We demonstrate trainable control software on customers' premises and build our own equipment for it.
We need a wheeled base with a robot arm and gripper, so that an audience can watch a computer drive and handle real objects.

1. Five a year. It is a middle-priced tool: sound, but not a showpiece.
2. The arm picks up objects of up to 0.3 kg and 180 mm wide from tables 600 to 900 mm high. It reaches 400 mm beyond the foremost part of the base.
3. It passes a doorway 750 mm wide and turns round within a 1.2 m circle with the arm raised.
4. It runs on indoor floors, over 15 mm sills and on ramps of 1 in 12. Speed is about 0.5 m/s and never above 0.6.
5. It carries our 15 inch laptop (370 x 255 mm, 26 mm thick without its lid, 19 V, 90 W). The screen stays open and faces an operator who walks behind, wherever the arm is.
6. It carries our camera (46 x 46 x 42 mm, 80 g, 1/4-20 thread) with a view of the gripper.
7. The supply is 24 V, to suit our chargers, and lasts three hours of demonstrations. One person changes the batteries without lifting more than 12 kg at a time or removing the laptop.
8. It weighs at most 85 kg, and two people can push it into a van with the power off.
9. If power fails, the arm stays where it is and the wheels hold. A person behind the machine and a person near the gripper can each stop all motion.
10. It will be made in a small machining and welding shop. There is no money for metal moulds or press tools, and one fitter assembles each machine with hand tools.

# The design

**What the tables, doors and ramps demand**

The load is small, but it hangs far out. With the arm level I allow 5 kg for the lower link with its elbow drive, 1.9 kg for the forearm, 2.2 kg for the hand and 0.3 kg of payload. Their centres lie about 0.27, 0.69, 0.89 and 1.03 m from the shoulder, so the shoulder must hold about 48 N m. The payload accounts for only 3 N m of that, so light parts at the far end matter most.

At about 76 kg, a 1 in 12 ramp pulls back with 62 N. With 15 N of rolling drag, that needs 10 N m at 260 mm wheels.

**Turning in 1.2 m**

With the drive axle at the rear, the front corner lies about 590 mm ahead of it and 224 mm to the side. It then sweeps a 1.26 m circle, which is too much. I put the two drive wheels near the middle, casters in front and anti-tip wheels behind. With the arm folded right up, the widest sweep is now a caster that points outward, at 539 mm from the centre. In the pose drawn, the tips of the open jaws sweep wider, at 589 mm. The base turns the arm, so the arm needs no yaw joint.

Four wheels on a rigid frame would lose grip at a sill. The casters therefore share a beam that rocks 3 degrees each way. A 15 mm sill under one of them, on a 400 mm track, takes 2.1 degrees.

**Keeping the arm from tilting the base**

Sprung drive wheels would let the base nod whenever the arm reaches out. Here each gearmotor sits on a swing plate that pivots straight above the axle, and only the anti-tip wheel can lift. A spring holds each plate down with 400 N at 95 mm, or 38 N m. Rated traction is 16 N m / 0.13 m = 123 N at the floor, 257.5 mm below the pivot, which gives 32 N m. The plate therefore stays on its stop in normal driving.

The anti-tip wheels hang 27 mm above the floor and clear the foot of a 1 in 12 ramp by about 6 mm. At 22 mm they would clear it by only about 1. The price is that the base leans back 6 degrees instead of 5 before they catch it.

Two 12 V, 35 Ah lead batteries stand with their middle 68 mm ahead of the axle and keep the casters loaded. A single 24 V block of the same energy would weigh 21 kg. Each of these weighs 10.5 kg.

**An arm that folds up**

I considered a lifting column with a horizontal slide. A fixed boom that reaches 400 mm past the base would spoil the turning circle, so the slide would have to telescope, and that means two long guided axes. A link of 545 mm and a forearm of 300 mm fold upward instead.

- **900 mm table:** with the link 28 degrees and the forearm 85 degrees from upright, the arm passes over the table's edge, and the pads stand 931 mm high and 855 mm ahead of the axle. The cover and fenders reach about 405 mm, which leaves about 450 mm. After backing, the casters point forward to 485 mm. The best pose then puts the pads at about 895 mm, which leaves about 410 mm; jaws 20 mm shorter would leave only 390.
- **600 mm table:** 58 and 105 degrees put the pads 635 mm high, 571 mm beyond casters that point forward.

Both links are pairs of 12 mm plates in 6061-T6 with the drives between them. The thickness is an 8 mm bearing plus a 4 mm lip. Pockets 8 mm deep take out weight.

**Screws that hold without power**

A gearmotor on the shoulder shaft would need about 300:1 from a 0.18 N m motor, and a brake as well. I use the same lead-screw drive at shoulder and elbow. The motor turns a Tr12 x 3 screw through 18 and 90 teeth and pushes 0.18 x 5 x 0.97 x 2π x 0.365 / 0.003, or about 665 N. The screw's lead angle is about 5 degrees, less than its friction angle of about 9, so it locks itself.

- **Shoulder:** the lever is 81 mm at full reach, which gives 54 N m against 48.
- **Elbow:** the shortest lever is 36 mm, which gives at least 23 N m. The level forearm, hand and load need about 12.
- **Buckling:** on its 8.5 mm root over 328 mm, the elbow screw buckles at about 5 kN. The 6 A current limit allows 1.1 kN.
- **Wrist:** a 1.8 N m worm gearmotor through 20 and 44 teeth gives 3.7 N m. The hand needs about 1.7, and the worm holds it without power.

The shoulder shaft and its drive's pivot are bored in the same two cheeks, so the screw's force stays out of the base plate. The shoulder's hard stop is at 5 degrees, ahead of the open lid.

**A grip from 0 to 200 mm**

One screw with left- and right-hand threads moves both jaws, so they close on the centre. The jaws ride on acetal carriages along two 6 mm rods. Rated grip is 40 N. At a friction of 0.5, two rubber pads need only 3 N to hold 0.3 kg. A bent aluminium bridge over the wrist carries the camera and tilts it 45 degrees down. If the camera looked level, the pads would lie about 49 degrees below its axis, outside an ordinary lens's view. It stands on top of the bridge's slope, about 40 mm clear of the rail.

**Shapes for five a year**

- **Frame:** square and rectangular steel tube with 2 mm walls, and laser-cut sheet, bent and welded. The fits that matter are on turned sleeves and shafts.
- **Arm plates:** cut to outline by laser, then milled from the inner face, where nearly all the seats are.
- **Deck, board hood and camera bridge:** bent 5052 sheet.
- **Fenders:** 4 mm ABS, vacuum-formed over a simple tool. The wall thins to about 2 mm, so three welded stays support each skirt.
- **Centre cover:** hot-bent ABS.
- **Gear guards:** printed in PETG.

I buy the wheel gearmotors with brakes and freewheel levers, and also the tyres, bearings, lead screws, motors, controller and switchgear.

**Power, stops and leads**

The batteries hold 840 Wh, of which I count 80 percent. The laptop takes about 100 W through its converter, the electronics and brakes 40 W, and the motors perhaps 35 W on average. That gives about 3.8 hours.

Two stop buttons in series drop one contactor, which feeds every motor. One is at the rear edge, 383 mm high. The other is on a post at the front right, 614 mm high. The arm's leads run under the deck, behind the shoulder and up inside the link plates. Clips hold the free loops at elbow and wrist away from the moving parts.

**Building it and getting back in**

The fitter hangs the swing arms, casters and wheels on the welded frame, then fits batteries, cover and base plate. The fenders slide in from the sides. The arm is built on the bench, lowered until the two dowels in its foot enter the base plate, and bolted from above. Deck and laptop come last.

To change batteries, the fitter removes the rear door's four screws, draws two plugs, opens the fuse ties and the strap, and slides the batteries out one by one.

**Check against the brief**

1. Five a year: met, with no metal moulds or press tools; the fenders and the battery door need simple forms. Price: not costed; the bought units, outside work and shop hours have to be added up first.
2. Payload and width: met by calculation, with 54 N m against 48 and a 200 mm opening. Reach: met at the low table, 571 mm, and at the high one, 450 mm after driving forward and about 410 after backing.
3. Doorway: met, 575 mm over the tyres and about 680 with both casters swung out. Turning: met, 1.08 m with the arm folded right up and 1.18 m in the pose drawn.
4. Speed: met, the controller's limit of 40 rpm gives 0.54 m/s. Ramp: met for torque, 10 N m against 32. Its foot is to be tested: the anti-tip wheels clear it by about 6 mm, less what the drive tyres give under load. If they touch, their axle holes must move up. Sill: to be tested. Lifting both drive wheels at once takes about 36 N m, above the rated 32 but below the 80 peak.
5. Laptop: met for size and supply, with 256 mm between the deck's tabs for its 255, and 150 W at 19 V for its 90. The open screen faces backward, and the arm's hard stop at 5 degrees keeps the arm off it. Its middle is only about 620 mm high, so a clear view for someone walking upright isn't shown; if it is poor, the deck must be raised or tilted, and moved back so that the lid stays clear of the arm.
6. Camera: met for size and thread. The view stays open until you name its lens, which must be at least 62 degrees wide and focus at 170 mm. The pads lie about 4 degrees below its axis, and such a lens shows both even when they stand 200 mm apart.
7. 24 V and battery lift: met, 10.5 kg each. They leave by the rear door, so the laptop stays on. Chargers: please confirm that yours suit lead batteries, give at most 29.4 V and 8 A, and fit the XLR inlet. Three hours: to be tested.
8. Mass: met by estimate. My budget was 66 kg and the pieces add up to about 76, so it must be weighed. Pushing: to be tested. The levers free the wheels, but there are no handles to push on.
9. Holding and stopping: to be tested on the first machine. The places of the stop buttons are missed already. At full reach the jaws are about 0.87 m from the front button, beyond an arm's reach of about 0.7 m, and the operator behind must stoop to the rear one.
10. Hand tools: met for everything screwed. Bearings, bushes and clinch nuts are pressed in; whether a bench vice is enough has to be tried, or the shop must press them in beforehand. Shop: met for machining and welding; laser cutting, gear cutting, vacuum forming and the circuit boards go to outside firms.

The lead screws and the far sides of their large gears are bare; their guards cover only pinions and meshes, so people must keep their fingers away. That can't stay. Some weak spots stay open. The arm's drives have no seals beyond those of the bearings. Tooth play at the wrist lets the pads move about 1.5 mm. The casters lift at roughly 2.3 m/s², so the controller must limit acceleration. A sideways push of about 140 N on a fender's rear tip may close its 10 mm gap to the tyre. Both of these last figures are estimates still to be tested. The fender needs a stay nearer that tip. A stop while backing is beyond the controller: the brakes give up to 2 x 30 / 0.13 / 76, or 6 m/s². Whether the anti-tip wheels then catch the base must be worked out before release; if not, the brakes must be weaker or close more gently.

None of the following is in the model below yet, and all of it holds up its release:

1. Extend the printed guards round the whole gears and fit bellows over the lead screws. The limit switches beside the screws must make room, and the screws may have to grow, because the folded length would otherwise cost arm travel.
2. Put a second contactor in series and let start check that both have dropped, because one welded contact would defeat every stop. Its place has to be worked out: between stop box and joystick, the shoulder's motor would leave only about 25 mm above it for the leads.
3. Give the person at the gripper a third stop button on a lead. Its stowage has to be worked out, so that the lead stays off the wheels while the base drives.
4. Fit two push handles at waist height behind, one to each side of the screen so that they don't hide it, and raise the rear stop button to one of them. Their feet have to be worked out, because the joystick and the charging inlet stand in the rear corners.

design.py (build123d, millimetres) builds the pieces and their assembly, and ends with product, the parts list, where each made piece names the folder of its shop programs. Part 1 of 5:

FILE: design.py
"""Mobile manipulator: a mid-wheel-drive chair base with a laptop rack and a twin-bar arm.

x points to the robot's right, y toward the gripper, z up; the origin is on the floor under the drive axle.
"""
import functools
import math

from build123d import *


# ---------------------------------------------------------------- standard sizes
PITCH = {3: 0.5, 4: 0.7, 5: 0.8, 6: 1, 8: 1.25, 10: 1.5}  # ISO metric coarse
CLEAR = {3: 3.4, 4: 4.5, 5: 5.5, 6: 6.6, 8: 9, 10: 11}  # ISO 273, medium
CLINCH = {4: (5.4, 7.9, 2), 5: (6.4, 8.7, 2), 6: (8.7, 11, 4)}  # clinch nuts: shank, body, height
DOWEL_D, DOWEL_L, SPRING_PIN_L = 4, 12, 16  # ISO 8734, ISO 8752
DOWEL_PRESS, DOWEL_SLIP = DOWEL_D - 0.03, DOWEL_D + 0.02  # reamers under and over size
LEAD, EASE = 0.5, 0.3  # lead-in chamfers, and those of small holes and edges
PLAY = 0.05  # running fits, off the shaft
SETTING = 2  # each way, in the slots of what is set at assembly
JOURNAL, BEARING_D, RACE = 12, 28, 8  # bearing 6001
SMALL_JOURNAL, SMALL_BEARING_D, SMALL_RACE = 8, 22, 7  # angular contact bearing 708
SEAT, SMALL_SEAT = BEARING_D - 0.02, SMALL_BEARING_D - 0.02  # N7
LIP_D, SMALL_LIP_D = 24, 19  # bores of the shoulders behind the outer rings
BUSH_WALL = 1  # ISO 3547 flanged bushes
MODULE, BACKLASH = 1, 0.08
KEY_B, KEY_SEAT, KEY_WAY, KEY_L, GEAR_KEY_L = 4, 2.5, 1.8, 8, 12  # DIN 6885 on a 12 mm shaft

# ---------------------------------------------------------------- wheels
TRACK, TYRE_D, TYRE_W = 490, 260, 85  # tyre 3.00-4
AXLE_Z = TYRE_D / 2
BEAD_D, RIM_W, RIM_D, RIM_T, RIM_LIP = 100, 55, 122, 4, 3.5  # rim for a 3.00-4 tyre
RIM_BOLT_R, RIM_WINDOW_R, RIM_WINDOW_D = 29, 32, 14
HUB_D, HUB_FLANGE_D, HUB_FLANGE_T, HUB_BACK = 32, 76, 8, 45
AXLE_D, AXLE_KEY, AXLE_KEY_SEAT, AXLE_KEY_WAY = 17, 5, 3, 2.3  # DIN 6885 key
TIP_D, TIP_W, TIP_Y, TIP_Z = 150, 40, -255, 102  # anti-tip wheels; they clear the foot of a 1 in 12 ramp
CASTER_D, CASTER_W, CASTER_X, CASTER_Y, TRAIL = 190, 45, 200, 345, 45
WHEEL_SLEEVE, AXLE_HOLE = 56, 8.4  # length of the small wheels' axle sleeves; holes for their M8 bolts

# ---------------------------------------------------------------- frame and suspension
TUBE, TUBE_WALL, TUBE_R = 25, 2, 2
FRAME_HALF, FRAME_TOP, FRAME_REAR, FRAME_FRONT = 103, 270, -180, 362
RAIL_X, RAIL_Z, RAIL_UNDER = FRAME_HALF + TUBE / 2, FRAME_TOP - TUBE / 2, FRAME_TOP - TUBE
YOKE_Y, YOKE_H, YOKE_CAP_T = 302.5, 60, 1.5  # front cross member, and the plates that close it under the rails
BOSS_Y, BOSS_D, BOSS_H, BOSS_SPIGOT, BOSS_SPIGOT_L = (-140, 250), 20, 10, 14, 6
SHAFT_D, PIVOT_D, PIVOT_TAP = 20, 16, 20
SLEEVE_D, SLEEVE_L, SLEEVE_HOLE = 25, 44, 25.3
PIVOT_L = SLEEVE_L + 2 * BUSH_WALL + 0.2
SWING_X, SWING_T, SWING_TRAVEL = 192, 6, 3  # outer face of the swing plates; degrees that an anti-tip wheel can lift them
SHAFT_HALF = SWING_X - SLEEVE_L - BUSH_WALL - 0.1
GEARBOX_W, GEARBOX_BOSS, GEARBOX_HOLES = 74, 40, [(u, v) for u in (-40, 40) for v in (-35, 35)]
WORM_Z, WHEEL_MOTOR_D, WHEEL_MOTOR_FROM, WHEEL_MOTOR_L, BRAKE_L = 32, 72, 70, 95, 35
STRUT_X, STRUT_Y, STRUT_D, STRUT_L, STRUT_WASHER_T = 160, -95, 10, 60, 2.5
SPRING_D, SPRING_WIRE, SPRING_COILS, SPRING_FREE = 27, 4.5, 5, 55  # 73 N/mm: 400 N on the lug at rest, 770 N at the stop
STOP_D, STOP_FLANGE_T, STOP_GAP = 17, 2, 5.3  # the sleeve that seats the spring and stops the lug
STRUT_ROOM = STRUT_L - STRUT_WASHER_T - SWING_T
SPRING_L = STRUT_ROOM - STOP_FLANGE_T
LUG_Z, LUG_W, LUG_END = RAIL_UNDER - STRUT_ROOM - SWING_T, 36, 16
LUG_SLOT = STRUT_D + 2 * (RAIL_Z - LUG_Z) * math.tan(math.radians(SWING_TRAVEL)) + 3
PERCH_T, PERCH_W = 10, 32
GUSSET_T, GUSSET_L, GUSSET_LAP, GUSSET_H, GUSSET_NOSE = 5, 24, 18, 6, 3  # along the perch; across the rail's top, and above it
CRADLE_T, CRADLE_R, CRADLE_HALF, CRADLE_Z, CRADLE_FRONT, BULKHEAD_TOP = 1.5, 1.5, 105, 48, 209, 205
CRADLE_EAR_X, CRADLE_MIDDLE = 128, (CRADLE_Z + RAIL_UNDER) / 2
CRADLE_WINDOWS = [(y, 0, 90, 120) for y in (-110, 10, 130)]  # y, z, length, height
FLOOR_WINDOWS = [(x, y, 50, 80) for x in (-52, 52) for y in (-120, 3, 133)]  # x, y, width, length
BATTERY, BATTERY_Y, TERMINAL_X, TERMINAL_Y, TERMINAL_H = (195, 130, 160), 68, 78, 15, 8  # size U1; the bay takes its whole 197 x 132 x 186
BATTERY_Z = CRADLE_Z + CRADLE_T
TERMINAL_Z = BATTERY_Z + BATTERY[2] + TERMINAL_H
STRAP_W, STRAP_T = 25, 1.2
STRIP_W, STRIP_T, STRIP_Y, STRIP_Z = 20, 3, -95, RAIL_UNDER - 4  # spans the bay behind the door, with the batteries' sockets and fuses under it
PLUG, PLUG_X, POLE_X, PLUG_HOLES = (36, 40, 16), 28, 8, [(-10, 0), (10, 0)]  # one half of a battery connector; the terminals pass beside the sockets
FUSE_HOLDER, FUSE_X, FUSE_Y = (24, 70, 18), 72, -105
CONTROLLER, CONTROLLER_Z, CONTROLLER_HOLES = (150, 120, 42), 140, [(x, z) for x in (-83, 83) for z in (-40, 40)]
BEAM, BEAM_Z, BEAM_TRAVEL, BEAM_HALF = 30, 223, 3, 187
BEAM_PIVOT_Z, BEAM_PIVOT_D, BEAM_BUSH_WALL, BEAM_SLEEVE_D = FRAME_TOP - YOKE_H / 2, 25, 1.5, 35  # the pin bears 2 kN on one caster
BEAM_PIN_D, BEAM_PIN_L, BEAM_PIN_TAP = 30, 37, 25  # its body stands 6 proud of the front member on both sides, as lands for the welds
BEAM_PIVOT_L, BEAM_SEAT = SLEEVE_L + 2 * BEAM_BUSH_WALL + 0.2, BEAM_PIVOT_D + 2 * BEAM_BUSH_WALL
HEAD_D, HEAD_L = 40, 40  # caster head tubes
HEAD_Z = BEAM_Z - BEAM / 2
FORK_T, FORK_W, FORK_NECK, FORK_EYE = 5, 50, 24, 14
STEM_HEX, STEM_HEAD, STEM_THREAD, STEM_RELIEF = 24, 6, 16, (7.8, 2.5)
RING_D, RING_THIN, RING_WIDE, RING_PLAY = 16, 2, 8, 0.1  # spacer rings on the 12 mm shafts
FORK_TOP = HEAD_Z - RING_WIDE

# ---------------------------------------------------------------- shroud
COVER_Z, COVER_T, COVER_HALF, COVER_WING, COVER_WING_Y = FRAME_TOP + BOSS_H, 3, 129, 162, (-70, 340)
COVER_NOSE_Y, COVER_NOSE_ANGLE, COVER_NOSE_L, COVER_R = 380, 65, 58, 27
FENDER_T, FENDER_INNER, FENDER_BASE, ARCH_R = 2, 130, 120, 140  # a 4 mm sheet thins to this wall
FENDER_TOP = COVER_Z + COVER_T + FENDER_T
FENDER_FOOT = [(115, -178), (165, -186), (215, -178), (255, -145), (274, -85), (277, 0), (272, 100), (262, 190), (258, 280), (253, 350), (232, 398), (180, 414), (115, 410)]
FENDER_CROWN = [(115, -72), (155, -72), (185, -68), (210, -55), (228, -30), (234, 10), (230, 100), (222, 190), (218, 280), (212, 330), (195, 358), (165, 366), (115, 364)]
FENDER_STATIONS, FENDER_LEVELS = [0, 1, 2, 3, 4, 5.5, 7.5, 9.5, 11.5, 12.8, 13.8, 14.8, 16], 12
FENDER_RAKE = 8.5  # the lower edge rises toward the casters
FENDER_PLACE = Location((0, -186, 138), (FENDER_RAKE, 0, 0))
FENDER_SCREW_X, FENDER_SCREW_Y, ACCESS_D = 148, (-55, 233, 320), 13  # a key reaches the first two through the base plate, the third ahead of it
INSERT_D, INSERT_FLANGE = 5.6, (8, 1)  # their threads in the cover
FENDER_STAYS = {"rear": (-147, 188, 20), "middle": (178, 218, 0), "front": (305, 236, 0)}  # y and z of the screw in the skirt, degrees swept back
STAY_T, STAY_W, STAY_TIP, STAY_HEEL, STAY_KNEE, STAY_PAD = 2, 20, 9, 14, 9, 3  # the tab reaches from tip to heel, on a rubber pad
DOOR_W, DOOR_H, DOOR_Z, DOOR_T, DOOR_FIELD, DOOR_RISE = 256, 230, 163, 2.5, (204, 200), 18
DOOR_HOLES = [(x, CRADLE_MIDDLE + z) for x in (-119, 119) for z in (-72, 72)]

# ---------------------------------------------------------------- rack
PLATE_HALF, PLATE_Y, PLATE_T, PLATE_TOP = 215, (-280, 300), 6, 302
ADAPTER_D, ADAPTER_SPIGOT = 25, 16
WAY_D, WAYS = 50, [(-44, -45), (44, -45)]  # cable ways through plate and cover
PLATE_WINDOWS = [(0, 105, 110, 190), (168, -118, 46, 90), (155, -243, 90, 40)]  # between the cheeks, under fuse block and joystick
CROSSING_Y, CROSSING_CLIP_X = -196, 45  # leads cross the plate here, behind all that moves
POST, POST_L = 20, 150
POSTS = [(-160, -218), (75, -218), (-165, -30), (165, -30), (-103, 28), (103, 28)]
DECK_T, DECK_HALF, DECK_Y, DECK_SKIRT = 3, 186, (-232, 40), 26
DECK_Z = PLATE_TOP + POST_L
DECK_TOP, DECK_HOLE_Z = DECK_Z + DECK_T, DECK_Z - 14
DECK_WINDOWS = [(x, -125, 120, 130) for x in (-72, 72)]  # air for the laptop
TAB_X, TAB_W, TAB_H, TAB_RELIEF, TAB_PLAY = 70, 30, 16, 4, 0.5  # bent up before and behind the laptop
LANE_X, LANE, TIE_Y, TIE_SLOT = 34, (13, 5), (-10, 26), (3, 7)  # the arm's cables are tied flat under the deck, three in a row
CLIP_T, CLIP_W, CLIP_REACH, CLIP_Y = 1.5, 20, 12, (-195, -110)
LAPTOP_W, LAPTOP_Y, LAPTOP_FEET, LAPTOP_T = 370, (-230, 25), 3, 26
LAPTOP_TOP = DECK_TOP + LAPTOP_FEET + LAPTOP_T
LID_Y, LID_Z, LID_L, LID_T, LID_LEAN, KNUCKLE_X = 20, LAPTOP_TOP + 6, 250, 8, 14, 135
HUB_Y, HUB_Z, USB_HUB, HUB_HOLE_Y = -20, 422, (100, 60, 25), 35
# boxes on the base plate: middle x, y; length in x, length in y, height; their screws
BIG_CONVERTER = (-163, 105, 84, 210, 68), [(x, y) for x in (-28, 28) for y in (-111, 111)]
SMALL_CONVERTER = (-172, 264, 66, 44, 55), [(0, -28), (0, 28)]
JOYSTICK = (155, -243, 124, 72, 42), [(-34, 42), (34, 42)]
JOYSTICK_LUG, LUG_R = (-71, -25), 10
FUSE_BLOCK = (168, -118, 66, 110, 26), [(0, -61), (0, 61)]
INLET = (-195, -246, 32, 44, 36), [(0, -28), (0, 28)]
BREAKER = (-190, -172, 44, 50, 36), [(0, -31), (0, 31)]
CONTACTOR = (-190, -96, 46, 46, 48), [(0, -29), (0, 29)]
STOP_BOX = (-82, -251, 100, 56, 53), [(-56, 0), (56, 0)]  # at the operator's edge
# a second emergency stop stands before the lid, toward the person at the gripper, with its head 614 above the floor
STOP_POST, STOP_POST_L, STOP_POST_TIES = (150, 272), 225, (345, 445)
STATION, STATION_BASE, STATION_WALL, STATION_HOLES, STATION_PLATE = (68, 68, 53), 27, 2.5, [(-20, -27), (20, 27)], (56, 68)
STOP_LANE_X, STOP_CLIP_Y = 89, (-100, 70, 200)  # its lead runs along the right cheek
EAR_T = 3  # the boxes' fixing ears
BOARD, BOARD_HOLES, STANDOFF = (75, 50, 1.6), [(x, y) for x in (-33.5, 33.5) for y in (-21, 21)], 8
BOARD_X, BOARD_Y = 165, (15, 75, 135, 195)
BOARD_TOP = PLATE_TOP + STANDOFF + BOARD[2]
BOARD_SOCKETS = {"power": (22, -19), "bus in": (32, -7.5), "bus out": (32, 7.5), "motor": (-27, -6), "limit": (-30, 10)}
HOOD_T, HOOD_ROOM, HOOD_POST, HOOD_GAP, HOOD_VENT = 1.5, 3, 50, 1, (30, 3)  # covers the boards

# ---------------------------------------------------------------- arm; in a link's own frame v points forward and w along it
SHOULDER_Y, SHOULDER_Z, LINK_L, FOREARM_L = 105, 462, 545, 300
SHOULDER_POSE, ELBOW_POSE = 12, 15
SHOULDER_RANGE, ELBOW_RANGE, WRIST_RANGE = (6, 80), (10, 130), (-100, 10)  # the open lid lies 3 degrees behind the shoulder's range
BAR_T, POCKET = 12, 8
FOREARM_IN = 39
LINK_IN = FOREARM_IN + BAR_T + RING_THIN
CHEEK_IN, CHEEK_R, CHEEK_TOES, TOE_H, TOE_L = LINK_IN + BAR_T + RING_WIDE, 46, (-180, 272), 16, 22  # the cheeks reach from seat post to seat post
CHEEK_SPACERS, CHEEK_DOWELS, CHEEK_WINDOW = [(-142, 315), (218, 318)], (-114, 190), (-96, 316, 10, 362)  # y and z
LINK_R, LINK_TIP_R, TAIL_R = 42, 27, 18
TAIL_L, TAIL_ANGLE = 100, 50  # the shoulder's crank
LINK_TAIL = (TAIL_L * math.sin(math.radians(TAIL_ANGLE)), -TAIL_L * math.cos(math.radians(TAIL_ANGLE)))
LINK_SPACERS, LINK_CLIPS = [(0, 150), (16, 440)], [(22, 178), (22, 289), (17, 372)]
LOOP_CLIP_W, LOOP_SLANT = (429, 100), 35  # clips on the rear edges of the left plate and bar hold the elbow's loop outside the sweep of the forearm's tail
CHEEK_CLIP, CLIP_TAP = (-70, 385), 9  # on the right cheek's upper edge, for the shoulder's limit lead
LINK_POCKETS = [(58, 106), (216, 250), (326, 338), (480, 496)]  # from w to w
LINK_RIM = 7
MOUNT = (-15, 290)  # where the elbow's actuator swings in the lower link
FOREARM_W, FOREARM_V, FOREARM_BACK, FOREARM_TAIL = 50, -11, 92, (-28, -78)
FOREARM_SPACER, FOREARM_CLIP, FOREARM_POCKET = (-26, 203), (6, 232), (46, 168, 19)
TAIL_HOLE_L = 6  # an open hole in the end of the left bar's tail
AXLE_BODY, END_TAP = 16, 14  # middle of the joint shafts; depth of their M5 ends
SPACER_D, SPIGOT_D, SPIGOT_L, SPACER_TAP = 18, 10, 4, 16
PIN_D, PIN_L, PIN_SINK, PIN_TAP = 8, 16, 2.3, 13  # ISO 7379 shoulder screws 8 x 16
PIN_BUSH = PIN_D + 2 * BUSH_WALL
STAND_Y, STAND_Z, STAND_R = -129, 358, 18  # the shoulder's actuator swings here

# screw actuator, for shoulder and elbow; z runs along the screw, y toward the motor
SCREW_D, SCREW_LEAD, SCREW_L = 12, 3, {"shoulder": 321.5, "elbow": 344}  # Tr12 x 3
GEAR_TEETH, PINION_TEETH = 90, 18
GEAR_CENTRES = MODULE * (GEAR_TEETH + PINION_TEETH) / 2
BLOCK_T, BLOCK_BAR, BLOCK_LOBE, BLOCK_WEB, SHELF_R, SHELF_T = 18, 30, 32, 6, 49, 4
BLOCK_NOSE = GEAR_CENTRES + BLOCK_LOBE
MOTOR_D, MOTOR_L, MOTOR_PILOT, MOTOR_PCD, MOTOR_SHAFT, ENCODER_L = 54, 104, 19, 38, 6, 24
GEAR_Z, GEAR_FACE, GEAR_HUB, GEAR_HUB_L, SET_Z = 13, 8, 22, 10, 26
GEAR_HOLE_D, GEAR_HOLE_R = 6, GEAR_CENTRES - MOTOR_PCD / 2  # a key reaches the motor's inner screw through these; a finger doesn't fit
GUARD_GAP, GUARD_WALL = 1.5, 2  # printed guards close the three meshes
GUARD_Y, GUARD_H, GUARD_R, GUARD_PCD, GUARD_BOSS = (24, 76), 25, 8, 48, 8
NUT_D, NUT_FLANGE, NUT_FLANGE_T, NUT_SCREW_X, NUT_BLOCK_T, NUT_BLOCK_W = 18, 34, 5, 13, 20, 36
CAP_D, CAP_L, CAP_NOSE = 26, 35, 12
COLLAR_L, COLLAR_TOP, COLLAR_PIN = 10, 173.3, 3  # collar and cap stop the nut just past the ends of its stroke
FLAG_T, FLAG_W, FLAG_SCREW_X, FLAG_BACK, FLAG_KNEES, FLAG_TOP = 2, 52, 20, 21, (24, 132), 170  # switch bracket
FLAG_TIE = (14, 60)  # x and z of its hole for a tie
SWITCH, SWITCH_Z, SWITCH_HOLES = (27.8, 15.9, 10.3), 157.5, [(-11.1, 5.15), (11.1, -5.15)]  # V3 microswitch
SWITCH_HINGE, SWITCH_SWING, ROLLER_AT, ROLLER_D = (-11.5, 8.2), 15, (24, 3.3), 4.8

# wrist drive
WRIST_TEETH, WRIST_PINION_TEETH = 44, 20
WRIST_CENTRES = MODULE * (WRIST_TEETH + WRIST_PINION_TEETH) / 2
WORM_W = FOREARM_L - math.sqrt(WRIST_CENTRES**2 - FOREARM_V**2)
WORM_X, WORM_HOLES = 16, [(v, w) for v in (-15, 15) for w in (-35, 13)]
SADDLE_W, SADDLE_FROM, SADDLE_TO, SADDLE_WEB, SADDLE_PAD = 40, -56, 18.5, 3, (20, 40)
SADDLE_SCREWS, SADDLE_DOWELS, WORM_PILOT = (-42, -30), (-51, -21), 13
WRIST_GEAR_X, WRIST_GEAR_TEETH_X, WRIST_PINION_X, WRIST_PIN_X, WRIST_PIN = 24, 27, 20, 23, 2.5
WRIST_GUARD_SCREWS, GUARD_TAP = [(-28, 273), (-19, 258)], 7  # v and w, in the right bar

# gripper; its frame lies on the wrist axis, y forward, z up
HAND_IN, HAND_T, HAND_R, HAND_FRONT = FOREARM_IN + RACE + RING_WIDE, 10, 20, 34
MAST_Y, MAST_H, BRIDGE, BRIDGE_SCREW_Y, TIE, TIE_D, TIE_TAP = (-2, 24), 102, (28, 28, 3), 13, (6, 72), 8, 10  # the bridge's flat part, its slope and its thickness
CAMERA, CAMERA_Y, CAMERA_SCREW_Y, CAMERA_TILT = (46, 46, 42), 26, 17, 45  # 1/4-20 UNC mount; both y run down the bridge's slope
RAIL_L, RAIL_H, RAIL_DEEP, RAIL_WALL, RAIL_SCREW_Z, END_SCREW_Z = 330, 50, 30, 3, 8, 17.5
RAIL_SPARES, SPARE_D = [(75, -3), (118, 5), (130, -19)], 4  # open holes in the rail's back: x, z
# clips hold the hand's leads on the outside of the rail, away from its screw: x of their screws
BACK_CLIP_X, CAMERA_CLIP_X, MOTOR_CLIP_X, SENSOR_CLIP_X, RAIL_CLIP_Y = -14, -6, -100, (40, 135), 44
MOTOR_PLUG_D, MOTOR_PLUG_X, PLUG_CLIP = 15, (-229, -169), (-185, 62)
END_T, END_FRONT, SENSOR_Y = 15, 82, 73
GRIP_Y, GRIP_SCREW_D, GRIP_LEAD, GRIP_JOURNAL = 52, 8, 2, 5  # Tr8 x 2, left and right hand, with a root of 5.5
END_BUSH_WALL, THRUST_D, THRUST_L = 2, 9.5, 5
ROD_D, ROD_Z, ROD_SOCKET = 6, 14.5, 10
JAW_STROKE, JAW_POSE = 100, 95
CARRIAGE_X, CARRIAGE_Y, CARRIAGE_H, GRIP_NUT_D, GRIP_NUT_SCREW = (8, 48), (41, 72), 42, 10.2, 8
JAW_T, PAD_T, JAW_KNEE, JAW_HEEL, JAW_TIP, JAW_TOP, JAW_BOTTOM = 4, 3, 118, 155, 235, -25, -70
JAW_SCREWS = [(x, z) for x in (25, 39) for z in (-8, 8)]
PAD, PAD_AT = (70, 36), (196, -49)
HOUSING_L, HOUSING_W, HOUSING_H, TONGUE_W, HOUSING_BORE = 48, 48, 54, 30, 17
GRIP_MOTOR_D, GRIP_MOTOR_X, GRIP_MOTOR_PILOT, GRIP_MOTOR_PCD, GRIP_MOTOR_L = 36, -190, 22, 28, (26.5, 57)
COUPLING_D, COUPLING_X, COUPLING_L, COUPLING_STEP, COUPLING_SETS = 15, -182, 26, 12.5, (6, 21)

RIGHT, AHEAD, UP = Vector(1, 0, 0), Vector(0, 1, 0), Vector(0, 0, 1)
SIDE = Plane.YZ.location  # a plate that stands on edge: its x forward, its y up, its z to the right
SIDES = (-1, 1)
ON_FACE = (Align.CENTER, Align.CENTER, Align.MIN)
UNDER_FACE = (Align.CENTER, Align.CENTER, Align.MAX)


# ================================================================ sketching aids
def at(x=0, y=0, z=0, up=UP, right=None):
    """A place whose z axis points along up."""
    return Plane(origin=(x, y, z), x_dir=right, z_dir=up).location


def polar(radius, count, start=0):
    return [(radius * math.cos(a), radius * math.sin(a)) for a in (math.radians(start + 360 * k / count) for k in range(count))]


def corners(points):
    """Each corner as the points that replace it: (x, y) stays sharp, (x, y, r) is rounded, (x, y, -c) is chamfered."""
    out = []
    for k, (x, y, *size) in enumerate(points):
        here = Vector(x, y)
        if not size:
            out.append([here])
            continue
        back, on = ((Vector(*points[j % len(points)][:2]) - here).normalized() for j in (k - 1, k + 1))
        half = math.radians(back.get_angle(on)) / 2
        run = size[0] / math.tan(half) if size[0] > 0 else -size[0]
        crest = [here + (back + on).normalized() * (size[0] / math.sin(half) - size[0])] if size[0] > 0 else []
        out.append([here + back * run, *crest, here + on * run])
    return out


def closed(arcs):
    """The face inside a chain of points, chamfers and three-point arcs, joined by straight lines."""
    edges = []
    for arc, following in zip(arcs, arcs[1:] + arcs[:1]):
        if len(arc) > 1:
            edges.append(Edge.make_three_point_arc(*arc) if len(arc) == 3 else Edge.make_line(*arc))
        if (arc[-1] - following[0]).length > 1e-6:
            edges.append(Edge.make_line(arc[-1], following[0]))
    face = Face(Wire(edges))
    return face if face.normal_at().Z > 0 else -face


def outline(*points):
    return closed(corners(points))


def rounded(x0, y0, x1, y1, radius):
    return outline((x0, y0, radius), (x1, y0, radius), (x1, y1, radius), (x0, y1, radius))


def belt(*wheels):
    """The outline that runs anticlockwise round circles (x, y, r); a negative r is a hollow."""
    normals = []
    for (x0, y0, r0), (x1, y1, r1) in zip(wheels, wheels[1:] + wheels[:1]):
        normals.append(math.atan2(y1 - y0, x1 - x0) - math.acos((r0 - r1) / math.hypot(x1 - x0, y1 - y0)))
    arcs = []
    for k, (x, y, r) in enumerate(wheels):
        turn = (normals[k] - normals[k - 1]) % math.tau - (math.tau if r < 0 else 0)
        arcs.append([Vector(x + r * math.cos(a), y + r * math.sin(a)) for a in (normals[k - 1] + turn * f for f in (0, 0.5, 1))])
    return closed(arcs)


def key_seat(length, width):
    return belt(((width - length) / 2, 0, width / 2), ((length - width) / 2, 0, width / 2))


def bent(path, thickness, radius):
    """The section of a bent sheet, which lies to the left of the path."""
    points = [Vector(*p) for p in path]
    lefts = [UP.cross((b - a).normalized()) for a, b in zip(points, points[1:])]
    near, far = [path[0]], [tuple(points[0] + lefts[0] * thickness)[:2]]
    for p, a, b in zip(points[1:], lefts, lefts[1:]):
        q, outside = p + (a + b) * (thickness / (1 + a.dot(b))), a.cross(b).Z > 0
        near.append((p.X, p.Y, radius + thickness * outside))
        far.append((q.X, q.Y, radius + thickness * (not outside)))
    return outline(*near, path[-1], tuple(points[-1] + lefts[-1] * thickness)[:2], *far[::-1])


def half(section):
    """A half section (radius, z), ready to revolve about z."""
    return Plane.XZ * outline(*section)


def tube_section(bore, d, length, edge=EASE):
    return [(bore / 2, 0, -edge), (d / 2, 0, -edge), (d / 2, length, -edge), (bore / 2, length, -edge)]


def shaft_section(d, body, end_d, end_l):
    """A shaft about z = 0, with the same journal at both ends."""
    top = [(d / 2, body / 2, -EASE), (end_d / 2, body / 2), (end_d / 2, body / 2 + end_l, -LEAD), (0, body / 2 + end_l)]
    return [(r, -z, *edge) for r, z, *edge in top[::-1]] + top


def tooth_gaps(teeth):
    """The gaps between the teeth of a 20 degree involute spur gear; one tooth points along x."""
    pitch, pressure = MODULE * teeth / 2, math.radians(20)
    base, root, out = pitch * math.cos(pressure), pitch - 1.25 * MODULE, pitch + 1.1 * MODULE
    involute = lambda a: math.tan(a) - a
    spread = lambda r: math.pi / 2 / teeth + BACKLASH / 2 / pitch - involute(pressure) + involute(math.acos(min(base / r, 1)))
    point = lambda r, side: Vector(r * math.cos(spread(r)), side * r * math.sin(spread(r)))
    start = max(base, root)
    flanks = [[point(r, side) for r in (start, (start + out) / 2, out)] for side in SIDES]
    foot = [[[point(root, side)]] if root < start else [] for side in SIDES]
    gap = closed([*foot[0], flanks[0], [Vector(out + MODULE, 0)], flanks[1][::-1], *foot[1]])
    return [gap.rotate(Axis.Z, (k + 0.5) * 360 / teeth) for k in range(teeth)]


def cut_round(places, section):
    tool = Solid.revolve(half(section), 360, Axis.Z)
    add([place * tool for place in places], mode=Mode.SUBTRACT)


def on(points, z):
    return [at(x, y, z) for x, y in points]


def bore(places, d, depth, lead=0):
    """Flat-bottomed or through holes, down the z axis of each place."""
    mouth = [(d / 2, -lead), (d / 2 + lead, 0)] if lead else [(d / 2, 0)]
    cut_round(places, [(0, 0), (0, -depth), (d / 2, -depth), *mouth])


def slots(places, size, depth):
    """Slots for a screw, along the x axis of each place."""
    extrude([place * key_seat(CLEAR[size] + 2 * SETTING, CLEAR[size]) for place in places], -depth, mode=Mode.SUBTRACT)


def core_depth(size, depth):
    """How deep the tap drill's full diameter goes under a thread."""
    return depth + 2 * PITCH[size]


def tapped(places, size, depth):
    """Blind threads at their major diameter, with the tap drill's hole and point under them."""
    core, deep = (size - PITCH[size]) / 2, core_depth(size, depth)
    cut_round(places, [(0, 0), (0, -deep - 0.6 * core), (core, -deep), (core, -depth), (size / 2, -depth), (size / 2, 0)])


def hexagon(flats, z0, z1, mode=Mode.ADD):
    extrude(Pos(0, 0, z0) * outline(*polar(flats / math.sqrt(3), 6)), z1 - z0, UP, mode=mode)


def reamed(places, d, depth):
    """Blind reamed holes, with the drill's hole and point under them."""
    core, deep = d / 2 - 0.1, depth + 0.5
    cut_round(places, [(0, 0), (0, -deep - 0.6 * core), (core, -deep), (core, -depth), (d / 2, -depth), (d / 2, -EASE), (d / 2 + EASE, 0)])


def bearing_seat(point, z, through):
    """A 6001 seat, open at z, with a lip behind the outer ring."""
    bore(on([point], z), SEAT, RACE, LEAD)
    bore(on([point], z), LIP_D, through)


def on_edge(face, near, z):
    """The place on a plate's edge that is nearest to a point; it looks outward, and its x runs across the plate."""
    edge = min(face.edges(), key=lambda edge: edge.distance_to(near))
    point, out = edge.closest_points(near)[0], edge.tangent_at().cross(UP)
    return at(point.X, point.Y, z, -out if face.is_inside(point + out) else out, UP)


def both_ends(length):
    return [at(z=s * length / 2, up=s * UP) for s in SIDES]


def other_hand(piece, about=Plane.YZ):
    with BuildPart() as part:
        add(piece.mirror(about))
    return part.part


def turned(section):
    with BuildPart() as part:
        revolve(half(section), Axis.Z)
    return part.part


def box_tube(w, h, length):
    """Steel box section along z, from 0."""
    with BuildPart() as part:
        with BuildSketch():
            RectangleRounded(w, h, TUBE_R)
            Rectangle(w - 2 * TUBE_WALL, h - 2 * TUBE_WALL, mode=Mode.SUBTRACT)
        extrude(amount=length)
    return part.part


# ================================================================ frame
RAIL_BOSSES = [at(0, TUBE / 2, FRAME_FRONT - y, AHEAD) for y in BOSS_Y]
RAIL_SHAFT_HOLE, BOSS_HOLE = at(TUBE / 2, 0, FRAME_FRONT, RIGHT), BOSS_SPIGOT + 0.5
RAIL_SHAFT_BORE = SHAFT_D + 0.3  # the shaft passes both rails after they are welded up, and the jig holds it by its journals


def make_side_rail():
    with BuildPart() as part:
        add(box_tube(TUBE, TUBE, FRAME_FRONT - FRAME_REAR))
        bore([RAIL_SHAFT_HOLE], RAIL_SHAFT_BORE, TUBE)
        bore(RAIL_BOSSES, BOSS_HOLE, TUBE / 2)
    return part.part


def make_rear_member():
    return box_tube(TUBE, TUBE, 2 * FRAME_HALF)


YOKE_HOLE, YOKE_HOLE_D = at(TUBE / 2, 0, FRAME_HALF, RIGHT), BEAM_PIN_D + 0.2


def make_front_member():
    with BuildPart() as part:
        add(box_tube(TUBE, YOKE_H, 2 * FRAME_HALF))
        bore([YOKE_HOLE], YOKE_HOLE_D, TUBE)
    return part.part


def make_member_cap():
    with BuildPart() as part:
        Box(TUBE, YOKE_H - TUBE, YOKE_CAP_T, align=ON_FACE)
    return part.part


CROSS_SHAFT = shaft_section(SHAFT_D, 2 * SHAFT_HALF, PIVOT_D - PLAY, PIVOT_L)
BEAM_PIN = [(0, -BEAM_PIN_L), (BEAM_PIN_D / 2, -BEAM_PIN_L, -LEAD), (BEAM_PIN_D / 2, 0, -EASE), ((BEAM_PIVOT_D - PLAY) / 2, 0), ((BEAM_PIVOT_D - PLAY) / 2, BEAM_PIVOT_L, -LEAD),
            (0, BEAM_PIVOT_L)]
SEAT_BOSS = [(0, -BOSS_SPIGOT_L), (BOSS_SPIGOT / 2, -BOSS_SPIGOT_L, -LEAD), (BOSS_SPIGOT / 2, 0), (BOSS_D / 2, 0), (BOSS_D / 2, BOSS_H, -EASE), (0, BOSS_H)]
PIVOT_SLEEVE = tube_section(PIVOT_D + 2 * BUSH_WALL, SLEEVE_D, SLEEVE_L)
BEAM_SLEEVE = tube_section(BEAM_SEAT, BEAM_SLEEVE_D, SLEEVE_L, LEAD)
HEAD_TUBE = [(SEAT / 2, 0, -LEAD), (HEAD_D / 2, 0, -LEAD), (HEAD_D / 2, HEAD_L, -LEAD), (SEAT / 2, HEAD_L, -LEAD), (SEAT / 2, HEAD_L - RACE),
             (LIP_D / 2, HEAD_L - RACE), (LIP_D / 2, RACE), (SEAT / 2, RACE)]


def make_cross_shaft():
    with BuildPart() as part:
        revolve(half(CROSS_SHAFT), Axis.Z)
        tapped(both_ends(2 * (SHAFT_HALF + PIVOT_L)), 8, PIVOT_TAP)
    return part.part


def make_beam_pin():
    with BuildPart() as part:
        revolve(half(BEAM_PIN), Axis.Z)
        tapped([at(z=BEAM_PIVOT_L)], 10, BEAM_PIN_TAP)
    return part.part


def make_seat_boss():
    with BuildPart() as part:
        revolve(half(SEAT_BOSS), Axis.Z)
        bore([at(z=BOSS_H)], 8, BOSS_H + BOSS_SPIGOT_L)
    return part.part


def perch_outline():
    root = FRAME_HALF + TUBE - STRUT_X
    return outline((root, -PERCH_W / 2), (PERCH_W / 2, -PERCH_W / 2, 8), (PERCH_W / 2, PERCH_W / 2, 8), (root, PERCH_W / 2))


def make_spring_perch():
    with BuildPart() as part:
        extrude(perch_outline(), PERCH_T)
        bore([at(z=PERCH_T)], 8, PERCH_T)
    return part.part


def gusset_outline():
    """The origin is where the perch's top meets the rail; the heel is cut off to clear that weld."""
    rail_top = TUBE - PERCH_T
    top = rail_top + GUSSET_H
    return outline((0, 0, -GUSSET_NOSE), (GUSSET_L, 0), (GUSSET_L, GUSSET_NOSE), (GUSSET_NOSE, top, GUSSET_T), (-GUSSET_LAP, top, GUSSET_NOSE), (-GUSSET_LAP, rail_top), (0, rail_top, TUBE_R))


def make_perch_gusset():
    """Stands on the spring perch and hooks over the rail, so that the strut doesn't bend the rail's thin side wall"""
    with BuildPart() as part:
        extrude(gusset_outline(), GUSSET_T)
    return part.part


STRAP_SLOTS = [(0, BATTERY_Y + s * (BATTERY[1] + STRAP_T / 2), STRAP_W + 4, 4) for s in SIDES]


def window(u, v, length, height, radius=8):
    return rounded(u - length / 2, v - height / 2, u + length / 2, v + height / 2, min(radius, height / 2 - 0.1))


def make_cradle_floor():
    """The batteries stand on it, ahead of the axle, so that the casters stay down; its front rises as a bulkhead for the controller."""
    with BuildPart() as part:
        section = bent([(FRAME_REAR + CRADLE_T + CRADLE_R, CRADLE_Z), (CRADLE_FRONT, CRADLE_Z), (CRADLE_FRONT, BULKHEAD_TOP)], CRADLE_T, CRADLE_R)
        extrude(Plane.YZ * section, CRADLE_HALF, both=True)
        extrude([Pos(0, 0, CRADLE_Z) * window(*slot) for slot in STRAP_SLOTS + FLOOR_WINDOWS], CRADLE_T, mode=Mode.SUBTRACT)
        bore([at(x, CRADLE_FRONT, CONTROLLER_Z + z, AHEAD) for x, z in CONTROLLER_HOLES], CLINCH[4][0], CRADLE_T)
    return part.part


def make_cradle_wall():
    """With an ear for the door; the left one is the right one upside down."""
    with BuildPart() as part:
        extrude(bent([(CRADLE_HALF, CRADLE_FRONT), (CRADLE_HALF, FRAME_REAR), (CRADLE_EAR_X, FRAME_REAR)], CRADLE_T, CRADLE_R), CRADLE_MIDDLE - CRADLE_Z, both=True)
        extrude([Plane.YZ * window(*w) for w in CRADLE_WINDOWS], CRADLE_EAR_X, mode=Mode.SUBTRACT)
        bore([at(x, FRAME_REAR, z - CRADLE_MIDDLE, -AHEAD) for x, z in DOOR_HOLES if x > 0], CLINCH[5][0], CRADLE_T)
    return part.part


SOCKET_SCREWS = [(s * PLUG_X + x, y) for s in SIDES for x, y in PLUG_HOLES]


def strip_outline():
    slots_for_ties = [window(s * FUSE_X + k * (FUSE_HOLDER[0] + TIE_SLOT[0]) / 2, 0, *TIE_SLOT, 1) for s in SIDES for k in SIDES]
    plain = outline((-CRADLE_HALF, -STRIP_W / 2), (CRADLE_HALF, -STRIP_W / 2), (CRADLE_HALF, STRIP_W / 2), (-CRADLE_HALF, STRIP_W / 2))
    return Face(plain.outer_wire(), [slot.outer_wire() for slot in slots_for_ties])


def make_socket_strip():
    with BuildPart() as part:
        extrude(strip_outline(), STRIP_T)
        bore(on(SOCKET_SCREWS, STRIP_T), 3, STRIP_T)
    return part.part


# ================================================================ suspension and wheels
SWING_HOLES = [((0, RAIL_Z - AXLE_Z), SLEEVE_HOLE), ((0, 0), GEARBOX_BOSS + 0.5), ((TIP_Y, TIP_Z - AXLE_Z), AXLE_HOLE), *((p, CLEAR[6]) for p in GEARBOX_HOLES)]


def swing_outline():
    return belt((0, RAIL_Z - AXLE_Z, 19), (STRUT_Y - 8, LUG_Z - AXLE_Z + 2, 16), (-122, 8, -18), (TIP_Y, TIP_Z - AXLE_Z, 15), (*GEARBOX_HOLES[2], 13), (*GEARBOX_HOLES[3], 13))


def swing_window():
    return outline((-80, 58, 8), (24, 50, 8), (-4, 104, 8))


def make_swing_plate():
    """Carries a gearmotor and an anti-tip wheel; the origin is on the drive axle.

    Only the anti-tip wheel is sprung. The pivot stands over the axle, so that the arm's weight can't tilt the robot."""
    with BuildPart() as part:
        extrude(swing_outline(), SWING_T)
        extrude(swing_window(), SWING_T, mode=Mode.SUBTRACT)
        for point, d in SWING_HOLES:
            bore(on([point], SWING_T), d, SWING_T)
    return part.part


def lug_outline():
    root = SWING_X - SWING_T - STRUT_X
    return outline((root, LUG_W / 2), (-LUG_END, LUG_W / 2, 8), (-LUG_END, -LUG_W / 2, 8), (root, -LUG_W / 2))


def lug_slot():
    r = STRUT_D / 2 + 0.3
    return belt((0, r - LUG_SLOT / 2, r), (0, LUG_SLOT / 2 - r, r))


def make_spring_lug():
    """The spring holds it down on the strut's washer with 38 N m, more than rated traction gives; its slot clears the rod"""
    with BuildPart() as part:
        extrude(lug_outline(), SWING_T)
        extrude(lug_slot(), SWING_T, mode=Mode.SUBTRACT)
    return part.part


def make_pivot_sleeve():
    return turned(PIVOT_SLEEVE)


def make_beam_sleeve():
    return turned(BEAM_SLEEVE)


STOP_SLEEVE = [(STRUT_D / 2 + 0.1, 0, -EASE), (SPRING_D / 2, 0, -EASE), (SPRING_D / 2, STOP_FLANGE_T), (STOP_D / 2, STOP_FLANGE_T),
               (STOP_D / 2, STRUT_ROOM - STOP_GAP, -EASE), (STRUT_D / 2 + 0.1, STRUT_ROOM - STOP_GAP, -EASE)]


def make_stop_sleeve():
    """Ends the swing arm's travel along the strut rod, so that the rod is never bent"""
    return turned(STOP_SLEEVE)


def make_strut_spring():
    return turned([(SPRING_D / 2 - SPRING_WIRE, 0), (SPRING_D / 2, 0), (SPRING_D / 2, SPRING_L), (SPRING_D / 2 - SPRING_WIRE, SPRING_L)])


BEAM_SADDLES, BEAM_SADDLE_D = [at(0, BEAM / 2, s * CASTER_X, AHEAD) for s in SIDES], HEAD_D + 0.2
BEAM_HOLE, BEAM_HOLE_D = at(BEAM / 2, BEAM_PIVOT_Z - BEAM_Z, 0, RIGHT), BEAM_SLEEVE_D + 0.2


def make_caster_beam():
    with BuildPart() as part:
        with Locations((0, 0, -BEAM_HALF)):
            add(box_tube(BEAM, BEAM, 2 * BEAM_HALF))
        bore(BEAM_SADDLES, BEAM_SADDLE_D, BEAM)
        bore([BEAM_HOLE], BEAM_HOLE_D, BEAM)
    return part.part


def make_head_tube():
    return turned(HEAD_TUBE)


FORK_DROP = FORK_TOP - CASTER_D / 2


def make_fork_leg():
    """Seen from the side, from the crown's top down."""
    with BuildPart() as part:
        extrude(outline((-FORK_W / 2, 0, 2), (-FORK_W / 2, -FORK_NECK, 20), (-TRAIL - FORK_EYE - 8, -FORK_DROP - FORK_EYE, FORK_EYE - 3),
                        (-TRAIL + FORK_EYE - 2, -FORK_DROP - FORK_EYE, FORK_EYE), (FORK_W / 2, -FORK_NECK - 6, 20), (FORK_W / 2, 0, 2)), FORK_T)
        bore([at(-TRAIL, -FORK_DROP, FORK_T)], AXLE_HOLE, FORK_T)
    return part.part


def make_fork_crown():
    with BuildPart() as part:
        Box(WHEEL_SLEEVE, FORK_W - 4, FORK_T, align=ON_FACE)
        bore([at(z=FORK_T)], JOURNAL + 0.3, FORK_T)
    return part.part


STEM_L = FORK_T + RING_WIDE + HEAD_L - 0.5
CASTER_STEM = [(0, 0), (JOURNAL / 2, 0), (JOURNAL / 2, STEM_L, -LEAD), (STEM_RELIEF[0] / 2, STEM_L), (STEM_RELIEF[0] / 2, STEM_L + STEM_RELIEF[1]),
               (5, STEM_L + STEM_RELIEF[1]), (5, STEM_L + STEM_THREAD, -1), (0, STEM_L + STEM_THREAD)]


def make_caster_stem():
    with BuildPart() as part:
        hexagon(STEM_HEX, -STEM_HEAD, 0)
        revolve(half(CASTER_STEM), Axis.Z)
    return part.part


THIN_RING = tube_section(JOURNAL + RING_PLAY, RING_D, RING_THIN, 0.2)
WIDE_RING = tube_section(JOURNAL + RING_PLAY, RING_D, RING_WIDE, 0.2)
STEM_SPACER = tube_section(JOURNAL + RING_PLAY, RING_D, HEAD_L - 2 * RACE, 0.2)
SCREW_RING = tube_section(SMALL_JOURNAL + RING_PLAY, SCREW_D, BLOCK_T - 2 * SMALL_RACE, 0.2)


def make_thin_ring():
    return turned(THIN_RING)


def make_wide_ring():
    return turned(WIDE_RING)


def make_stem_spacer():
    return turned(STEM_SPACER)


def make_screw_ring():
    """Lies between the lead screw's bearings, which stand back to back; it is picked at assembly to match their block's lip."""
    return turned(SCREW_RING)


WHEEL_HUB = [(AXLE_D / 2, -HUB_BACK, -LEAD), (HUB_D / 2 - 1, -HUB_BACK, -LEAD), (HUB_D / 2 - 1, -RIM_T - HUB_FLANGE_T), (HUB_FLANGE_D / 2, -RIM_T - HUB_FLANGE_T, -LEAD),
             (HUB_FLANGE_D / 2, -RIM_T, -LEAD), ((HUB_D - PLAY) / 2, -RIM_T), ((HUB_D - PLAY) / 2, RIM_T, -LEAD), (AXLE_D / 2, RIM_T, -LEAD)]
RIM_HALF = [(HUB_D / 2, 0, -LEAD), (BEAD_D / 2, 0, -LEAD), (BEAD_D / 2, RIM_W / 2), (RIM_D / 2, RIM_W / 2, -1), (RIM_D / 2, RIM_W / 2 + RIM_LIP, -1),
            (BEAD_D / 2 - 3, RIM_W / 2 + RIM_LIP, -1.5), (BEAD_D / 2 - 5, RIM_T, -2), (HUB_D / 2, RIM_T, -LEAD)]
RIM_BOLTS, RIM_WINDOWS = polar(RIM_BOLT_R, 4), polar(RIM_WINDOW_R, 4, 45)


def keyway(bore_d, width, depth, z0, z1):
    with Locations((0, 0, z0)):
        Box(bore_d / 2 + depth, width, z1 - z0, align=(Align.MIN, Align.CENTER, Align.MIN), mode=Mode.SUBTRACT)


def make_wheel_hub():
    with BuildPart() as part:
        revolve(half(WHEEL_HUB), Axis.Z)
        bore(on(RIM_BOLTS, -RIM_T), 6, HUB_FLANGE_T)
        keyway(AXLE_D, AXLE_KEY, AXLE_KEY_WAY, -HUB_BACK, RIM_T)
    return part.part


def make_rim_half():
    with BuildPart() as part:
        revolve(half(RIM_HALF), Axis.Z)
        bore(on(RIM_BOLTS, RIM_T), CLEAR[6], RIM_T)
        bore(on(RIM_WINDOWS, RIM_T), RIM_WINDOW_D, RIM_T)
    return part.part


# ================================================================ shroud
@functools.cache
def fender_body(inset):
    """The right fender as a solid, or the room inside it: level sections from the foot up to the flat crown."""
    last, rise = math.radians(84), FENDER_TOP - FENDER_BASE

    def level(t):
        height = FENDER_BASE + rise * math.sin(t) / math.sin(last)
        points = [Vector(cx + (fx - cx) * math.cos(t), cy + (fy - cy) * math.cos(t), height) for (fx, fy), (cx, cy) in zip(FENDER_FOOT, FENDER_CROWN)]
        return points, Edge.make_spline(points, parameters=FENDER_STATIONS)

    sections = []
    for k in range(FENDER_LEVELS + 1):
        t = last * k / FENDER_LEVELS
        (points, curve), (above, _) = level(t), level(t + 0.001)
        along = [curve.tangent_at(p) for p in points]
        normals = [way.cross(q - p).normalized() for p, q, way in zip(points, above, along)]
        normals = [UP if k == FENDER_LEVELS else Vector(n.X, n.Y, 0 if k == 0 else n.Z) for n in normals]
        points = [p - n * inset for p, n in zip(points, normals)]
        sections.append(Wire([Edge.make_spline(points, parameters=FENDER_STATIONS), Edge.make_line(points[-1], points[0])]))
    return FENDER_PLACE.inverse() * Solid.make_loft(sections)


def stay_back(name):
    """The way in which the back of a right stay looks."""
    return -AHEAD.rotate(Axis.Z, -FENDER_STAYS[name][2])


@functools.cache
def stay_seat(name):
    """Where a stay's screw meets the inside of the right fender; z looks outward, and x runs up along the stay's bend."""
    y, z, _ = FENDER_STAYS[name]
    point, normal = (FENDER_PLACE * fender_body(FENDER_T)).find_intersection_points(Axis((FENDER_INNER, y, z), RIGHT))[-1]
    return at(*point, normal, stay_back(name).cross(normal))


def fender_holes():
    places = on([(FENDER_SCREW_X, y) for y in FENDER_SCREW_Y], FENDER_TOP) + [stay_seat(name) * Pos(0, 0, FENDER_T) for name in FENDER_STAYS]
    return [FENDER_PLACE.inverse() * place for place in places]


FENDER_ARCH = FENDER_PLACE.inverse() * at(TRACK, 0, AXLE_Z, RIGHT)


@functools.cache
def make_right_fender():
    """Stands on its raked lower edge, as it comes off the forming tool."""
    with BuildPart() as part:
        add(fender_body(0))
        add(fender_body(FENDER_T), mode=Mode.SUBTRACT)
        with Locations((FENDER_INNER, -TYRE_D, 0)):
            Box(TYRE_D, 4 * TYRE_D, TYRE_D, align=Align.MIN, mode=Mode.INTERSECT)
        bore([FENDER_ARCH], 2 * ARCH_R, TRACK - FENDER_INNER)
        bore([place * Pos(0, 0, 1) for place in fender_holes()], CLEAR[5], 2 * FENDER_T + 1)
    return part.part


def make_left_fender():
    return other_hand(make_right_fender())

def make_right_stay(name):
    """Stands on edge on the side rail, and ends in a tab that lies along the fender's skirt"""
    seat, back = stay_seat(name), stay_back(name)
    turn, run = math.radians(back.get_angle(Plane(seat).z_dir)), UP.cross(back)
    knee = (STAY_HEEL + STAY_KNEE * math.cos(turn), -STAY_PAD - STAY_KNEE * math.sin(turn))
    low, high = ((seat * Pos(s * STAY_W / 2, *knee)).position for s in SIDES)
    root = low + run * (FRAME_HALF + TUBE - low.X) / run.X
    with BuildPart() as part:
        extrude(seat * (Plane.YZ * bent([knee, (STAY_HEEL, -STAY_PAD), (-STAY_TIP, -STAY_PAD)], STAY_T, STAY_T)), STAY_W / 2, both=True)
        extrude(Face(Wire.make_polygon([low, high, *((root.X, root.Y, RAIL_Z - s * STAY_W / 2) for s in SIDES)])), STAY_T, -back)
        bore([seat * Pos(0, 0, -STAY_PAD)], CLINCH[4][0], STAY_T)
    return part.part


def make_left_stay(name):
    return other_hand(make_right_stay(name))


COVER_REAR = FRAME_REAR - DOOR_T
BOSSES = [(s * RAIL_X, y) for s in SIDES for y in BOSS_Y]
FENDER_SCREWS = [(s * FENDER_SCREW_X, y) for s in SIDES for y in FENDER_SCREW_Y]
COVER_HOLES = [*((p, ADAPTER_SPIGOT + 0.5) for p in BOSSES), *((p, WAY_D) for p in WAYS), *((p, INSERT_D) for p in FENDER_SCREWS)]


def cover_plan(front):
    (y0, y1), x0, x1 = COVER_WING_Y, COVER_HALF, COVER_WING
    right = [(x0, COVER_REAR, 3), (x0, y0, 5), (x1, y0, 10), (x1, y1, 10), (x0, y1, 5), (x0, front)]
    return outline(*right, *((-x, *rest) for x, *rest in right[::-1]))


def make_centre_cover():
    """Lies on the frame between the fenders and carries them"""
    top, fall = COVER_Z + COVER_T, math.radians(COVER_NOSE_ANGLE)
    tip = (COVER_NOSE_Y + COVER_NOSE_L * math.cos(fall), top - COVER_NOSE_L * math.sin(fall))
    with BuildPart() as part:
        extrude(Plane.YZ * bent([tip, (COVER_NOSE_Y, top), (COVER_REAR - 1, top)], COVER_T, COVER_R), COVER_WING + 1, both=True)
        extrude(cover_plan(tip[0] + 1), top + 1, mode=Mode.INTERSECT)
        for point, d in COVER_HOLES:
            bore(on([point], top), d, COVER_T)
    return part.part


def door_body(skin):
    """The door's forming tool, or with a skin its outside: a flange and a raised field with drafted sides."""
    (w, h), fall = DOOR_FIELD, 6
    with BuildPart() as part:
        with Locations((0, 0, skin)):
            Box(DOOR_W + 20, DOOR_H + 20, 10, align=UNDER_FACE)
        for z, less in ((skin, 0), (DOOR_RISE + skin, fall)):
            grow = skin * (math.hypot(fall, DOOR_RISE) - fall) / DOOR_RISE - less
            with BuildSketch(Plane.XY.offset(z)):
                RectangleRounded(w + 2 * grow, h + 2 * grow, 20 + grow)
        loft()
        fillet(part.edges().group_by(Axis.Z)[-1], 5 + skin)
    return part.part


DOOR_SCREWS = [at(x, z - DOOR_Z, DOOR_T) for x, z in DOOR_HOLES]


def make_door():
    with BuildPart() as part:
        add(door_body(DOOR_T))
        add(door_body(0), mode=Mode.SUBTRACT)
        Box(DOOR_W, DOOR_H, 2 * DOOR_RISE, align=ON_FACE, mode=Mode.INTERSECT)
        bore(DOOR_SCREWS, CLEAR[5], DOOR_T)
    return part.part


# ================================================================ rack
ADAPTER_L = PLATE_TOP - PLATE_T - COVER_Z
SEAT_ADAPTER = [(CLEAR[8] / 2, 0), (ADAPTER_SPIGOT / 2, 0, -LEAD), (ADAPTER_SPIGOT / 2, COVER_T), (ADAPTER_D / 2, COVER_T, -EASE), (ADAPTER_D / 2, ADAPTER_L, -EASE), (CLEAR[8] / 2, ADAPTER_L)]
CHEEK_X, TOE_BOLT_Y = CHEEK_IN + BAR_T / 2, [y - s * TOE_L / 2 for s, y in zip(SIDES, CHEEK_TOES)]
CHEEK_BOLTS, PLATE_DOWELS = [(s * CHEEK_X, y) for s in SIDES for y in TOE_BOLT_Y], [(CHEEK_X, y) for y in CHEEK_DOWELS]
EARED_BOXES = [BIG_CONVERTER, SMALL_CONVERTER, JOYSTICK, FUSE_BLOCK, INLET, BREAKER, CONTACTOR, STOP_BOX]
STANDOFFS = [(BOARD_X + x, row + y) for row in BOARD_Y for x, y in BOARD_HOLES]
HOOD_POSTS = [(x, y) for x, y in STANDOFFS if not BOARD_Y[0] < y < BOARD_Y[-1]]
CLAMPS = {3: (8, 3), 4: (8, 3), 5: (8, 3), 8: (14, 4), 10: (14, 4), 15: (16, 4), 16: (16, 5)}  # nylon P-clips, by their loop: its offset from the screw, the screw
CROSSING_CLIPS = [(s * CROSSING_CLIP_X, CROSSING_Y + CLAMPS[16][0]) for s in SIDES]
PLATE_CUTS = [*((p, CLEAR[8]) for p in BOSSES), *((p, WAY_D) for p in WAYS), *((p, ACCESS_D) for p in FENDER_SCREWS if p[1] < PLATE_Y[1])]
STOP_CLIPS = [(STOP_LANE_X + CLAMPS[4][0], y) for y in STOP_CLIP_Y]
JOYSTICK_BOLT = JOYSTICK[0][0] + JOYSTICK_LUG[0], JOYSTICK[0][1] + JOYSTICK_LUG[1]
PLATE_DRILLED = [(POSTS, CLEAR[5]), (CHEEK_BOLTS, CLINCH[6][0]), ([STOP_POST], CLEAR[6]), ([JOYSTICK_BOLT], CLEAR[8])]


def box_screws(*boxes):
    return [(x + u, y + v) for (x, y, *_), holes in boxes for u, v in holes]


PLATE_THREADS = [(CROSSING_CLIPS, 5), (box_screws(*EARED_BOXES), 4), (STANDOFFS + STOP_CLIPS, 3)]


def make_seat_adapter():
    return turned(SEAT_ADAPTER)


def plate_outline():
    return Face(rounded(-PLATE_HALF, PLATE_Y[0], PLATE_HALF, PLATE_Y[1], 6).outer_wire(), [window(*w, 12).outer_wire() for w in PLATE_WINDOWS])


def dowel_slot():
    """The cheek's front dowel places the arm; the rear one only squares it, in a slot along their line."""
    return at(*PLATE_DOWELS[0], PLATE_T, UP, AHEAD) * key_seat(DOWEL_D + 2 * SETTING, DOWEL_D + PLAY)


def make_base_plate():
    with BuildPart() as part:
        extrude(plate_outline(), PLATE_T)
        for point, d in PLATE_CUTS:
            bore(on([point], PLATE_T), d, PLATE_T)
        for points, d in PLATE_DRILLED + PLATE_THREADS:
            bore(on(points, PLATE_T), d, PLATE_T)
        bore(on(PLATE_DOWELS[1:], PLATE_T), DOWEL_SLIP, PLATE_T, EASE)
        extrude(dowel_slot(), -PLATE_T, mode=Mode.SUBTRACT)
    return part.part


POST_TAP = 13


def make_rack_post():
    with BuildPart() as part:
        Box(POST, POST, POST_L)
        tapped(both_ends(POST_L), 5, POST_TAP)
    return part.part


STOP_POST_TAP, SUNK_HEAD = 16, (13.44, 3.72, 4)  # ISO 10642 M6: head, height, key


def make_stop_post():
    with BuildPart() as part:
        Box(POST, POST, STOP_POST_L)
        tapped(both_ends(STOP_POST_L), 6, STOP_POST_TAP)
    return part.part


def stop_plate_outline():
    return window(0, 0, *STATION_PLATE, 5)


def make_stop_plate():
    with BuildPart() as part:
        extrude(stop_plate_outline(), PLATE_T)
        bore([at(z=PLATE_T)], CLEAR[6], PLATE_T, (SUNK_HEAD[0] - CLEAR[6]) / 2)
        bore(on(STATION_HOLES, PLATE_T), 4, PLATE_T)
    return part.part


DECK_NUTS = [*((s, y) for s in SIDES for y in CLIP_Y), *((-1, HUB_Y + k * HUB_HOLE_Y) for k in SIDES)]
